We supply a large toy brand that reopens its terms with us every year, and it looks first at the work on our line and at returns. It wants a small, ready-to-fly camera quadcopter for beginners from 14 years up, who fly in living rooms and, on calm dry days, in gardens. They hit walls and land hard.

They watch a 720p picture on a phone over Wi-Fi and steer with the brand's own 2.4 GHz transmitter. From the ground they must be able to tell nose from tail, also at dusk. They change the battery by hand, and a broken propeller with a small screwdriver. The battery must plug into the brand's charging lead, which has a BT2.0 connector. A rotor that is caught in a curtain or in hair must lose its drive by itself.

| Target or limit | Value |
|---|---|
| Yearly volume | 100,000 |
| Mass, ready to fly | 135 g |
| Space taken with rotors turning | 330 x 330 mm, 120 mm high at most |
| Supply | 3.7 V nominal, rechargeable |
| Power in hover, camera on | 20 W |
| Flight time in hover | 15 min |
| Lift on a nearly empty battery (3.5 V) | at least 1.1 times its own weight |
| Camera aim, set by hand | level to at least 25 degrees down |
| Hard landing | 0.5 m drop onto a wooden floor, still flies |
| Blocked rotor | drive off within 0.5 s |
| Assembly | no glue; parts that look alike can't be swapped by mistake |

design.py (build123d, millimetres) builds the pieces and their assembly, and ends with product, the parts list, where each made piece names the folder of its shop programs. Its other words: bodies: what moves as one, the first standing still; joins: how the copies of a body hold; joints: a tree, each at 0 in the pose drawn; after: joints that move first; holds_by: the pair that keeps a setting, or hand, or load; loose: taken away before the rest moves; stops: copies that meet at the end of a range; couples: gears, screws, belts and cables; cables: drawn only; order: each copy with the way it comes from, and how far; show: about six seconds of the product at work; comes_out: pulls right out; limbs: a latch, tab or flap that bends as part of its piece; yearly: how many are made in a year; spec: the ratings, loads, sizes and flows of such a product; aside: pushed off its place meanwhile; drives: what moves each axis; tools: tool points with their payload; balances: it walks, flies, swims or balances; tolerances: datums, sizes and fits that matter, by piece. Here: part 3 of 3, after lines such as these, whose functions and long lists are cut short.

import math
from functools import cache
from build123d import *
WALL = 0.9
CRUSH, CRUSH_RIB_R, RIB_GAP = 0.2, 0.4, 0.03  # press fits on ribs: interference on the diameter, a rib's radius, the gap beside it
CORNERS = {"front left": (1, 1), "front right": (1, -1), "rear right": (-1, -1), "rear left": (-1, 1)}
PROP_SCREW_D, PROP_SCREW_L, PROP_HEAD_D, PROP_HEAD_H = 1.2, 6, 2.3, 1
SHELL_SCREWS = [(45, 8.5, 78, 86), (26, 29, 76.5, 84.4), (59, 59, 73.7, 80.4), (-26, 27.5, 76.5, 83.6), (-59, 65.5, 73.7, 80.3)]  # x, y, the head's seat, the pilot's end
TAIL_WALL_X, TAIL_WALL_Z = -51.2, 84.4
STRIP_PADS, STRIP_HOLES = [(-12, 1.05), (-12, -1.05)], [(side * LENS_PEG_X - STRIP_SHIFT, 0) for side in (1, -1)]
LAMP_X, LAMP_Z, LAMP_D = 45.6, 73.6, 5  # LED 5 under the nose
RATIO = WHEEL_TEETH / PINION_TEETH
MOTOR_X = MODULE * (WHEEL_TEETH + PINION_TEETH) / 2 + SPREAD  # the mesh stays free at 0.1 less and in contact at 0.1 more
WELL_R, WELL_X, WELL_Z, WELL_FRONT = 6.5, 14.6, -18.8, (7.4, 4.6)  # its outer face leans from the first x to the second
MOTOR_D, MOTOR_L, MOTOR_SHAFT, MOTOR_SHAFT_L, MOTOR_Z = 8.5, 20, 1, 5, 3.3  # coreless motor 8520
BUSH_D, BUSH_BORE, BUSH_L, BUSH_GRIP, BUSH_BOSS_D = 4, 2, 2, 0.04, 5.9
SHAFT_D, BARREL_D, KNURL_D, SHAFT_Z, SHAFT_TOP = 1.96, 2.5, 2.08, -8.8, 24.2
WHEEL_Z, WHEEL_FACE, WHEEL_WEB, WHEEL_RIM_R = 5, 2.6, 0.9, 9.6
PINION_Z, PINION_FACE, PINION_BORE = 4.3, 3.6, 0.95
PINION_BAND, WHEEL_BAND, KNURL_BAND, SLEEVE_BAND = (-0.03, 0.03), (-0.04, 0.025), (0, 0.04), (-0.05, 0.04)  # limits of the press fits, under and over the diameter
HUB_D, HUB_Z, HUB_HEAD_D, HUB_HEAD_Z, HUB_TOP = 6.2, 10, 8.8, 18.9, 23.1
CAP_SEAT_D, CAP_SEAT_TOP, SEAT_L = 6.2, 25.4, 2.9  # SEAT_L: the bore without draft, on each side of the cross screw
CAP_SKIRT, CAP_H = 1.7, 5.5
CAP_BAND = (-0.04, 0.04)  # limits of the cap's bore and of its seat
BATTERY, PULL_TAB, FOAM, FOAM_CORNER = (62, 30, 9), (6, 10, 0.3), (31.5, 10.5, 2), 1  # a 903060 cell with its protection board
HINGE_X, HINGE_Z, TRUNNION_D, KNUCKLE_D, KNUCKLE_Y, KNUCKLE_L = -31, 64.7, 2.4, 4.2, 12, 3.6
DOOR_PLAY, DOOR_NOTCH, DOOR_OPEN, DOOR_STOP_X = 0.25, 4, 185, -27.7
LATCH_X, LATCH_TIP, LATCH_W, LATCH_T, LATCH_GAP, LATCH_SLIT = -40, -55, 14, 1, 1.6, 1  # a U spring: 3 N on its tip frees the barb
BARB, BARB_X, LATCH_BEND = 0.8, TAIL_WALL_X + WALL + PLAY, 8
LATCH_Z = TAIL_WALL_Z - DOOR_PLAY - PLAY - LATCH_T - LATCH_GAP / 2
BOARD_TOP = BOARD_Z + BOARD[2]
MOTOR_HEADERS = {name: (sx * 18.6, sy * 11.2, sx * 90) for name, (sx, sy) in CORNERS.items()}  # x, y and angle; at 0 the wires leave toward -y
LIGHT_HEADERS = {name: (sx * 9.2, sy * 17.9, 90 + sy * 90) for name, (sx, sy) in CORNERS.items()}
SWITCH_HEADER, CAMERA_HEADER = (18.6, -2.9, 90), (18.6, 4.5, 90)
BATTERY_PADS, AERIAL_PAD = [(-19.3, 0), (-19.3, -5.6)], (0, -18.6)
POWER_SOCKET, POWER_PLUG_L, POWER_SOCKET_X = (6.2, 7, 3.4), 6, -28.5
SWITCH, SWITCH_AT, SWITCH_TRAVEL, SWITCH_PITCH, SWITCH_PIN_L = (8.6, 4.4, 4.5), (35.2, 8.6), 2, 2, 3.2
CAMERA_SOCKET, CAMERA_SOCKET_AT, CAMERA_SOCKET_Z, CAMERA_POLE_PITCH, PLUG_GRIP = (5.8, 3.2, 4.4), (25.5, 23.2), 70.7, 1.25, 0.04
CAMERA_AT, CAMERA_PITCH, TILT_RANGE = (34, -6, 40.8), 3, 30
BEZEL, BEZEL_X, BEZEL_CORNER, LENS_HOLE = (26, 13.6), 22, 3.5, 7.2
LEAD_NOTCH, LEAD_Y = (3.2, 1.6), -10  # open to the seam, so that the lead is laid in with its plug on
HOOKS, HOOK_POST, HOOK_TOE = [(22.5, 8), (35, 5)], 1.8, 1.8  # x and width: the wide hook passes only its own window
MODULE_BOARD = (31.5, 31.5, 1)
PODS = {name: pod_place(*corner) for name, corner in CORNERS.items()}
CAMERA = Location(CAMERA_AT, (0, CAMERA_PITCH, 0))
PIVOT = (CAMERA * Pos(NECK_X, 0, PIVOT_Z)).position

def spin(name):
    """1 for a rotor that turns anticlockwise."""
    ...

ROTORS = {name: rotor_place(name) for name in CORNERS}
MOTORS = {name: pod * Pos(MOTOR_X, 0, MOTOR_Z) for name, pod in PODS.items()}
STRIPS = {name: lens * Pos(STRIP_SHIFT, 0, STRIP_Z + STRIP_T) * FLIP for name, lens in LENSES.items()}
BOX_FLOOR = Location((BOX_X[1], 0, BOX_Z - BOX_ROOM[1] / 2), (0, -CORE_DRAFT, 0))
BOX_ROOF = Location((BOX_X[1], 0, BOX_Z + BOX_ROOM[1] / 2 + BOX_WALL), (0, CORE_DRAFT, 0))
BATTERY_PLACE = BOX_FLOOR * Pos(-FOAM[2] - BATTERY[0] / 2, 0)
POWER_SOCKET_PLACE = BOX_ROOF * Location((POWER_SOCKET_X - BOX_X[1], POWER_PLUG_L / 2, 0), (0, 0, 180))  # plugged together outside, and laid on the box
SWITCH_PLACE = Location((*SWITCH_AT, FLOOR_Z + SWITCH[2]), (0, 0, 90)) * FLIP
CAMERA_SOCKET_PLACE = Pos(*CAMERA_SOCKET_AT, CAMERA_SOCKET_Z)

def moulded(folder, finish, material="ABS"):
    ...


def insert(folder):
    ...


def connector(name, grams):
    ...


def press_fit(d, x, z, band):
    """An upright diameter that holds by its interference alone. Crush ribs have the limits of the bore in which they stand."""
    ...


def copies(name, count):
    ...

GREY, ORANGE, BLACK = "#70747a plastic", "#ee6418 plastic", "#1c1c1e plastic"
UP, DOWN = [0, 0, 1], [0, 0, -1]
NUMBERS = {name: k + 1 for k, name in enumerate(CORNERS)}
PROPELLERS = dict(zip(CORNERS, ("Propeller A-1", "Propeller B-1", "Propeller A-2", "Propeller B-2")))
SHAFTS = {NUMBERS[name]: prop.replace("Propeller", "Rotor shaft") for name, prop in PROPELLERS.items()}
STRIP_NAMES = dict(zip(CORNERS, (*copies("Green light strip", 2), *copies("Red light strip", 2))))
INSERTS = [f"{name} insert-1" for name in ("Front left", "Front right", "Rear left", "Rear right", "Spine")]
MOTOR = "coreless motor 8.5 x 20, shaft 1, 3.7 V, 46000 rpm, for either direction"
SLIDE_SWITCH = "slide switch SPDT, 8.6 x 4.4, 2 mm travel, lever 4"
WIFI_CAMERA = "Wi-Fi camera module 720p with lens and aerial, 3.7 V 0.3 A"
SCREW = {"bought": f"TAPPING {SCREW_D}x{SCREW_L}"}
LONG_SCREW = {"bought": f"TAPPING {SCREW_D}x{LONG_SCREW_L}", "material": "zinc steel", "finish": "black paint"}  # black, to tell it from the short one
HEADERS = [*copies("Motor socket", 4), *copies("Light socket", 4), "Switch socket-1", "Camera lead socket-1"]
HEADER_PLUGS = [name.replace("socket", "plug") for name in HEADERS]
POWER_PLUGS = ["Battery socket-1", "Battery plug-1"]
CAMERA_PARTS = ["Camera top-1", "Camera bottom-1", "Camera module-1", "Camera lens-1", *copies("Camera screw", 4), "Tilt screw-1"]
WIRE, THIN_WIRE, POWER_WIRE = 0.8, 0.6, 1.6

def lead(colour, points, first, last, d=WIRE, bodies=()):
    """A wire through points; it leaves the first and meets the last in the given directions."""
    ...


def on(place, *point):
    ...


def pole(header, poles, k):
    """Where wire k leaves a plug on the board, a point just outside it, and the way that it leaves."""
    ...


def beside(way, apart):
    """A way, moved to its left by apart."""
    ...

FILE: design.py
def arm_leads(name):
    """Motor and light wires of one arm. All motors and sockets are alike. For a clockwise rotor the blue wire lies in the plug's first pole and the red one in the second;
    for the others white stands for red and lies in the first, and black stands for blue."""
    (sx, sy), pod, out = CORNERS[name], PODS[name], []
    outward_way = on(pod, 0, 0, 0) - on(pod, 1, 0, 0)
    motor_way = {1: [(27, 13.5, 81.6), (33, 22, 79.6), (38.5, 31, 77.6), (47.5, 42, 77), (57, 52.6, 77), (62.3, 57.6, 77.2), (64.2, 62.4, 77.2)],
                 -1: [(27, 13.8, 81.4), (32.5, 24, 79.2), (38, 33, 77.6), (47.5, 45, 77), (55.5, 55.5, 77), (62, 62.5, 77)]}[sx]
    light_way = {1: [(11, 24.5, 81), (15, 28.4, 79.8), (21, 32.6, 78.8), (29, 34.5, 77.6)], -1: [(10.9, 22.9, 81), (15.5, 25.6, 79.6), (20.5, 30, 78.8), (27, 35, 77.8), (33, 36.4, 77)]}[sx]
    placed = lambda way: [(sx * x, sy * y, z) for x, y, z in way]
    for k, apart in enumerate((-0.5, 0.5)):
        *start, way = pole(MOTOR_HEADERS[name], 2, k)
        gap, end, r = WELL_X + WELL_R - WALL - 1, MOTOR_Z - MOTOR_L - 0.65, 3.1 * WIRE
        bend = [(gap - r + r * math.cos(a), end + r - r * math.sin(a)) for a in map(math.radians, (0, 30, 60, 90))]
        well = [on(pod, x, -apart, z) for x, z in ((gap + 0.3, -1), (gap, -5), (gap, end + r + 1.3), *bend, (MOTOR_X + 1.5, end + 0.25))]
        out.append(lead({-1: ("blue", "red"), 1: ("white", "black")}[spin(name)][k], [*start, *beside(placed(motor_way), apart), *well], way, outward_way))
        *start, way = pole(LIGHT_HEADERS[name], 2, k)
        out.append(lead(("red", "black")[k], [*start, *beside(placed(light_way), 0.8 * apart), on(STRIPS[name], *STRIP_PADS[k], 0)], way, DOWN, THIN_WIRE))
    return out


def body_leads():
    out, back, forth = [], (-1, 0, 0), (1, 0, 0)
    for k, (colour, side) in enumerate((("red", -1), ("black", 1))):
        socket, plug = (on(POWER_SOCKET_PLACE, side, y, POWER_SOCKET[2] / 2) for y in (-POWER_SOCKET[1] / 2, POWER_SOCKET[1] / 2 + POWER_PLUG_L))
        x, y = BATTERY_PADS[k]
        pigtail = [(u - 0.7 * side, v, w + 0.7 * side) for u, v, w in ((-27.4, 12.4, 83.6), (-21.5, 12.4, 88), (-10.5, 9, 91.5), (-4, 2, 92), (-8.5, y / 3 - 3.6, 91.8), (-16.6, y - 1.4, 87.4))]  # over 60 long: the socket comes out of the door
        out.append(lead(colour, [socket, *pigtail, (x, y, BOARD_TOP)], (0, 1, 0), DOWN, POWER_WIRE, ["plugs"]))
        loop = beside([(-39.2, 5, 75.9), (-41, -3, 76.6), (-39.4, -10.6, 78.6), (-33.2, -13, 80.6)], 0.9 * side)
        out.append(lead(colour, [on(BATTERY_PLACE, -BATTERY[0] / 2, 9 - side, BATTERY[2] - 1.2), *loop, plug], back, (0, 1, 0), POWER_WIRE, ["battery", *["plugs"] * 5]))
        *start, way = pole(SWITCH_HEADER, 4, 2 + k)
        out.append(lead("orange", [*start, (27.5, 1.4 * k, 81.6), (33.4, 6.6 + 2 * k, 79.6), on(SWITCH_PLACE, SWITCH_PITCH * k, 0, -SWITCH_PIN_L)], way, DOWN, THIN_WIRE))  # on with the lever to the left
        *start, way = pole(SWITCH_HEADER, 4, k)
        out.append(lead(colour, [*start, (30, 0.8 * side - 3, 81), (36, 1.27 * side - 0.8, 76), (LAMP_X - 4, 1.27 * side, LAMP_Z)], way, forth, THIN_WIRE))
    for k, colour in enumerate(("red", "white", "black")):
        apart = 1 - k
        *start, way = pole(CAMERA_HEADER, 3, k)
        socket, plug = (on(CAMERA_SOCKET_PLACE, -CAMERA_POLE_PITCH * apart, 0, z) for z in (CAMERA_SOCKET[2], -2.6))  # each colour has the same pole in both, with plus at the rear
        arch = [(26 + 0.7 * apart, 6.6 - 0.6 * apart, 82.2), (26.8, 15, 84 + 0.9 * apart), (25.5 - 0.9 * apart, 22, 80.5)]  # half a twist
        out.append(lead(colour, [*start, *arch, socket], way, DOWN, THIN_WIRE))
        inside = [on(CAMERA, x, LEAD_Y - apart, z) for x, z in ((-MODULE_BOARD[0] / 2, 0.5), (-19.6, 0.8), (-22, 4.4), (-19.4, 9.8))]
        loop = [(13.5, -12.5 - apart, 55), (7.5, -9 - apart, 53), (5 - apart, -3, 53), (9.5 - apart, 7, 55.5), (21 - apart, 19, 59)]
        out.append(lead(colour, [*inside, *loop, plug], back, UP, 0.9, ["camera"] * len(inside)))
    out.append(lead("black", [(*AERIAL_PAD, BOARD_TOP), (0, -17, 84.5), (0, -12.5, 91.5), (0, -6.5, 94.5), (0, 4, 95)], UP, (0, 1, 0), THIN_WIRE))  # a quarter wave at 2.4 GHz, lying under the canopy
    return out

def put(names, way, travel):
    return {"put": [names] if isinstance(names, str) else names, "from": list(way), "travel": travel}


def group(name, first, *steps):
    return {"group": name, "steps": [{"put": [first] if isinstance(first, str) else first}, *steps]}


def gearbox_steps(k):
    return [
        group(f"motor {k}", [f"Motor-{k}", f"Motor shaft-{k}"], put(f"Pinion-{k}", UP, 8)),
        group(f"spindle {k}", SHAFTS[k], put(f"Main gear-{k}", UP, 28)),
        group(f"cover {k}", f"Pod cover-{k}", put(f"Bush-{k + 4}", DOWN, 12)),
        group(f"gearbox {k}", f"Motor carrier-{k}", put(f"Bush-{k}", UP, 15), put(f"@motor {k}", DOWN, 22), put(f"@spindle {k}", UP, 22), put(f"@cover {k}", UP, 30)),
        put(f"@gearbox {k}", UP, 26),
    ]


CAMERA_UP = on(CAMERA, 0, 0, 1) - on(CAMERA, 0, 0, 0)
BATTERY_OUT = on(BOX_FLOOR, -1, 0, 0) - BOX_FLOOR.position
ROTOR_JOINTS = [f"{name} rotor" for name in CORNERS]

product = {
    "name": "Camera quadcopter",
    "yearly": 100000,
    "pieces": {
        "Lower shell": moulded("lower_shell", GREY),
        "Upper shell": moulded("upper_shell", GREY),
        "Front left insert": insert("front_left_insert"),
        "Front right insert": insert("front_right_insert"),
        "Rear left insert": insert("rear_left_insert"),
        "Rear right insert": insert("rear_right_insert"),
        "Spine insert": insert("spine_insert"),
        "Pod cover": moulded("pod_cover", GREY),
        "Motor carrier": moulded("motor_carrier", GREY, "PA6"),
        "Pinion": moulded("pinion", "white plastic", "acetal (POM)"),
        "Main gear": moulded("main_gear", "white plastic", "PA6"),
        "Rotor shaft A": {"folder": "rotor_shaft_a", "material": "stainless steel 304", "finish": "stainless steel"},
        "Rotor shaft B": {"folder": "rotor_shaft_b", "material": "stainless steel 304", "finish": "stainless steel"},
        "Propeller A": moulded("propeller_a", BLACK, "PP"),
        "Propeller B": moulded("propeller_b", BLACK, "PP"),
        "Propeller cap": moulded("propeller_cap", "chrome"),
        "Leg": moulded("leg", BLACK, "PA6"),
        "Light lens": moulded("light_lens", "clear", "PC"),
        "Battery door": moulded("battery_door", GREY),
        "Battery box": moulded("battery_box", BLACK, "PP"),
        "Battery pad": {"folder": "battery_pad", "material": "foam", "finish": "black foam"},
        "Camera mount": moulded("camera_mount", BLACK, "acetal (POM)"),
        "Camera top": moulded("camera_top", "#c9ccd0 paint"),
        "Camera bottom": moulded("camera_bottom", "#c9ccd0 paint"),
        "Flight board": {"folder": "flight_board", "material": "FR4", "finish": "red plastic"},
        "Green light strip": {"folder": "green_light_strip", "material": "FR4", "finish": "green plastic"},
        "Red light strip": {"folder": "red_light_strip", "material": "FR4", "finish": "red plastic"},
        "Shell screw": SCREW,
        "Pod screw": SCREW,
        "Board screw": LONG_SCREW,
        "Camera screw": SCREW,
        "Tilt screw": LONG_SCREW,
        "Propeller screw": {"bought": f"TAPPING {PROP_SCREW_D}x{PROP_SCREW_L}"},
        "Bush": {"bought": "sintered bronze bush 2 x 4 x 2, oiled", "material": "sintered bronze", "finish": "bronze", "grams": 0.12},
        "Motor": {"bought": MOTOR, "material": "steel, nickel plated", "finish": "nickel", "grams": 5.47},
        "Motor shaft": {"bought": MOTOR, "material": "stainless steel", "finish": "steel", "grams": 0.18},
        "Nose lamp": {"bought": "LED 5", "finish": "clear"},
        "Switch": {"bought": SLIDE_SWITCH, "material": "zinc steel", "finish": "zinc steel", "grams": 0.37},
        "Switch lever": {"bought": SLIDE_SWITCH, "material": "pom", "finish": "black plastic", "grams": 0.04},
        "Battery": {"bought": "lithium polymer pouch cell 903060, 3.7 V, 1600 mAh, 15 C, 62 long with its protection board and the thermistor on that", "material": "foil pouch, lithium polymer", "finish": "silver foil", "grams": 32},
        "Battery socket": connector("battery socket BT2.0, 2 poles, keyed, 9 A, 15 A peak", 0.3),
        "Battery plug": connector("battery plug BT2.0, 2 poles, keyed, 9 A, 15 A peak", 0.3),
        "Camera socket": connector("wire socket 1.25 mm, 3 poles, keyed, 1 A", 0.1),
        "Camera plug": connector("wire plug 1.25 mm, 3 poles, keyed, 1 A", 0.1),
        **{f"{use} {half}": connector(f"{kind} {half} 1.2 mm, {poles} poles, keyed, {amps} A", 0.015 * poles) for half in ("socket", "plug") for use, kind, poles, amps in (
            ("Motor", "Pico-EZmate", 2, 3), ("Light", "JST ACH", 2, 2), ("Switch", "Pico-EZmate", 4, 2), ("Camera lead", "Pico-EZmate", 3, 2))},
        "Camera module": {"bought": WIFI_CAMERA, "material": "circuit board", "finish": "green paint", "grams": 3},
        "Camera lens": {"bought": WIFI_CAMERA, "material": "plastic and glass", "finish": "black plastic", "grams": 0.6},
    },
    "bodies": {
        "frame": ["Lower shell-1"],
        **{f"{name} propeller": [SHAFTS[k], f"Main gear-{k}", PROPELLERS[name], f"Propeller screw-{k}", f"Propeller cap-{k}"] for name, k in NUMBERS.items()},
        **{f"{name} armature": [f"Motor shaft-{k}", f"Pinion-{k}"] for name, k in NUMBERS.items()},
        "camera": CAMERA_PARTS,
        "door": ["Battery door-1"],
        "battery": ["Battery-1"],
        "plugs": POWER_PLUGS,
        "lever": ["Switch lever-1"],
    },
    "joins": [
        *[[name, "Upper shell-1", "stake"] for name in INSERTS],
        *[[a, b, "press"] for name, k in NUMBERS.items() for a, b in (
            (f"Bush-{k}", f"Motor carrier-{k}"), (f"Bush-{k + 4}", f"Pod cover-{k}"), (f"Motor-{k}", f"Motor carrier-{k}"), (f"Pod cover-{k}", f"Motor carrier-{k}"),
            (f"Pinion-{k}", f"Motor shaft-{k}"), (f"Main gear-{k}", SHAFTS[k]), (f"Propeller cap-{k}", PROPELLERS[name]))],
        *[[name, "Lower shell-1", "press"] for name in copies("Leg", 2)],  # the tenons wedge, and the catch between them snaps in as well
        *[[name, "Flight board-1", "solder"] for name in HEADERS],
        *[[plug, name, "press"] for plug, name in zip(HEADER_PLUGS, HEADERS)],
        ["Battery pad-1", "Battery box-1", "press"],
        ["Battery plug-1", "Battery socket-1", "press"],
        ["Camera plug-1", "Camera socket-1", "press"],
        ["Camera mount-1", "Lower shell-1", "snap"],
    ],
    "tolerances": {
        "Pinion": press_fit(PINION_BORE, 0, PINION_FACE / 2, PINION_BAND),
        "Main gear": press_fit(BUSH_BORE, 0, WHEEL_Z, WHEEL_BAND),
        **{f"Rotor shaft {hand}": press_fit(KNURL_D, 0, WHEEL_Z, KNURL_BAND) for hand in "AB"},
        "Motor carrier": press_fit(MOTOR_D + 2 * RIB_GAP, MOTOR_X, MOTOR_Z - 1, SLEEVE_BAND),
        "Propeller cap": press_fit(CAP_SEAT_D + 2 * RIB_GAP, 0, CAP_SKIRT, CAP_BAND),
        **{f"Propeller {hand}": press_fit(CAP_SEAT_D, 0, HUB_TOP + CAP_SKIRT, CAP_BAND) for hand in "AB"},
    },
    "joints": [
        *[{"name": f"{name} rotor", "type": "hinge", "on": "frame", "moves": f"{name} propeller", "at": list(PODS[name].position), "axis": UP} for name in CORNERS],
        *[{"name": f"{name} motor", "type": "hinge", "on": "frame", "moves": f"{name} armature", "at": list(MOTORS[name].position), "axis": UP} for name in CORNERS],
        {"name": "camera tilt", "type": "hinge", "on": "frame", "moves": "camera", "at": list(PIVOT), "axis": [0, 1, 0], "range": [-CAMERA_PITCH, TILT_RANGE - CAMERA_PITCH], "holds_by": ["Camera top-1", "Camera mount-1"]},
        {"name": "battery door", "type": "hinge", "on": "frame", "moves": "door", "at": [HINGE_X, 0, HINGE_Z], "axis": [0, -1, 0], "range": [0, DOOR_OPEN],
         "after": {"door latch": LATCH_BEND}, "holds_by": ["Battery door-1", "Upper shell-1"]},
        {"name": "battery plugs", "type": "slide", "on": "frame", "moves": "plugs", "at": list(POWER_SOCKET_PLACE.position), "axis": list(on(BOX_ROOF, -1, 0, 0) - BOX_ROOF.position),
         "range": [0, 35], "loose": True, "after": {"battery door": DOOR_OPEN}},  # the pair is drawn out by its lead and parted outside
        {"name": "battery", "type": "slide", "on": "frame", "moves": "battery", "at": list(BATTERY_PLACE.position), "axis": list(BATTERY_OUT), "range": [0, BATTERY[0] + 20], "comes_out": True,
         "after": {"battery door": DOOR_OPEN}},
        {"name": "power switch", "type": "slide", "on": "frame", "moves": "lever", "at": list(SWITCH_PLACE.position), "axis": [0, 1, 0], "range": [0, SWITCH_TRAVEL]},
    ],
    "limbs": [{"name": "door latch", "of": "Battery door-1", "box": [[LATCH_TIP - 1, -LATCH_W / 2 - 0.5, LATCH_Z], [LATCH_X, LATCH_W / 2 + 0.5, TAIL_WALL_Z + BARB + 1]],
               "at": [LATCH_X, 0, LATCH_Z + (LATCH_GAP + LATCH_T) / 2], "axis": [0, -1, 0], "range": [0, LATCH_BEND]}],
    "stops": [{"joint": "camera tilt", "at": at, "between": ["Camera top-1", "Camera mount-1"]} for at in (-CAMERA_PITCH, TILT_RANGE - CAMERA_PITCH)],
    "couples": [{"follows": f"{name} motor", "drive": f"{name} rotor", "ratio": -RATIO, "between": [f"Pinion-{k}", f"Main gear-{k}"]} for name, k in NUMBERS.items()],
    # The motor has 0.5 ohm and gives 0.77 mN m an ampere; through 5 to 1 at 90 % that is 6.9 mN m at the board's limit of 2 A. A rotor hovers at 4750 rpm on 4.1 mN m.
    # With 0.08 ohm in each motor's wires and switch and 0.055 in cell and plug, full throttle gives 6090 rpm and 247 g in all from a fresh cell (4.1 V),
    # 5640 rpm and 212 g at 3.7 V, and 5410 rpm and 195 g at 3.5 V, where it lands: 1.6, 1.4 and 1.3 times its 155 g as built.
    "drives": [{"joint": f"{name} rotor", "by": [f"Motor-{k}", f"Motor shaft-{k}"], "rated": 0.005, "peak": 0.0069, "speed": 5600 * 6} for name, k in NUMBERS.items()],
    "tools": [{"on": "Camera lens-1", "at": list(on(CAMERA, BEZEL_X, 0, 0)), "payload_kg": 0}],
    "balances": True,
    # VBAT, 3.7 V, 8.5 A at most: battery, plug, socket, two 1.6 wires (AWG 22), J1 of the flight board. It reaches only Q5 and Q7, whose gates the slide switch pulls down (J6).
    # VMOT, 3.7 V, 8 A: from Q5. It feeds the four motors by 0.8 pairs from J2 to J5; each is switched on its low side by a MOSFET of its own, Q1 to Q4, with a flyback diode
    #   and a 20 milliohm shunt with its amplifier, U5 to U8. The processor reads these, holds each motor to 2 A, and cuts all four when one is blocked for 0.2 s. There are no brakes or encoders.
    # VSW, 3.7 V, 0.5 A: from Q7, for the two rails below.
    # VAUX, 3.7 V, 0.45 A: from VSW through the 0.75 A resetting fuse F1. It feeds the four light strips (J7 to J10), the nose lamp (J6)
    #   and the camera (J12: plus, shutter, minus, by the socket under the front left arm and the three-core lead).
    # +3V0, 40 mA: from VSW through U4, for processor U1, inertial sensor U2, the amplifiers and transceiver U3 with its wire aerial (J13).
    # Stop: the switch opens Q5 and Q7, which takes the supply from motors and processor alike. The cell's protection board cuts a short circuit.
    # Pigtail and aerial are soldered when the board is made; every other lead is plugged into it. Sockets of one kind have one pin-out.
    "cables": [*[wire for name in CORNERS for wire in arm_leads(name)], *body_leads()],
    "order": [
        {"put": ["Lower shell-1"]},
        put(copies("Light lens", 4), UP, 15),
        put(list(STRIP_NAMES.values()), UP, 15),
        {"put": ["Nose lamp-1"], "path": [[-9, 0, 0], [0, 0, 15]]},
        put(["Switch-1", "Switch lever-1"], UP, 22),
        put("Camera socket-1", UP, 20),
        put("Battery door-1", UP, 25),
        group("battery box", "Battery box-1", put("Battery pad-1", (-1, 0, 0), 70)),
        put("@battery box", UP, 20),
        group("board", "Flight board-1", put(HEADERS, UP, 5)),
        put("@board", UP, 10),
        put(copies("Board screw", 4), UP, 12),
        *[step for k in NUMBERS.values() for step in gearbox_steps(k)],
        put(HEADER_PLUGS, UP, 5),
        group("plugs", "Battery socket-1", put("Battery plug-1", (0, -1, 0), 8)),
        put("@plugs", UP, 12),
        group("canopy", "Upper shell-1", put(INSERTS, UP, 6)),
        put("@canopy", UP, 32),
        put([*copies("Shell screw", 2 * len(SHELL_SCREWS)), *copies("Pod screw", 4)], DOWN, 22),
        {**put("Battery-1", BATTERY_OUT, 90), "aside": {"Battery door-1": [0, 0, -25]}},  # the door hangs open for this
        put(list(PROPELLERS.values()), UP, 22),
        *[put(f"Propeller screw-{k}", on(ROTORS[name], 0, 1, 0) - on(ROTORS[name], 0, 0, 0), 10) for name, k in NUMBERS.items()],
        put(copies("Propeller cap", 4), UP, 8),
        group("camera", "Camera bottom-1", put(["Camera module-1", "Camera lens-1"], CAMERA_UP, 12), put("Camera top-1", CAMERA_UP, 15),
              put(copies("Camera screw", 4), CAMERA_UP, 20), put("Camera mount-1", UP, 12), put("Tilt screw-1", (0, 1, 0), 20)),
        {"put": ["@camera"], "path": [[-HOOK_TOE, 0, 0], [0, 0, -15]]},
        put("Camera plug-1", DOWN, 5),
        put(copies("Leg", 2), DOWN, 18),
    ],
    "show": [
        {"move": {"power switch": SWITCH_TRAVEL}, "seconds": 0.3},
        {"light": True, "seconds": 0.4},
        {"move": {joint: 360 * spin(name) for joint, name in zip(ROTOR_JOINTS, CORNERS)}, "seconds": 1.5},
        {"move": {**{joint: 1800 * spin(name) for joint, name in zip(ROTOR_JOINTS, CORNERS)}, "camera tilt": TILT_RANGE - CAMERA_PITCH}, "seconds": 2, "steady": True},
        {"move": {**{joint: 3600 * spin(name) for joint, name in zip(ROTOR_JOINTS, CORNERS)}, "camera tilt": 0}, "seconds": 2, "steady": True},
    ],
    "spec": {"grams": 135, "volts": 3.7, "watts": 20, "run_hours": 0.25},
}
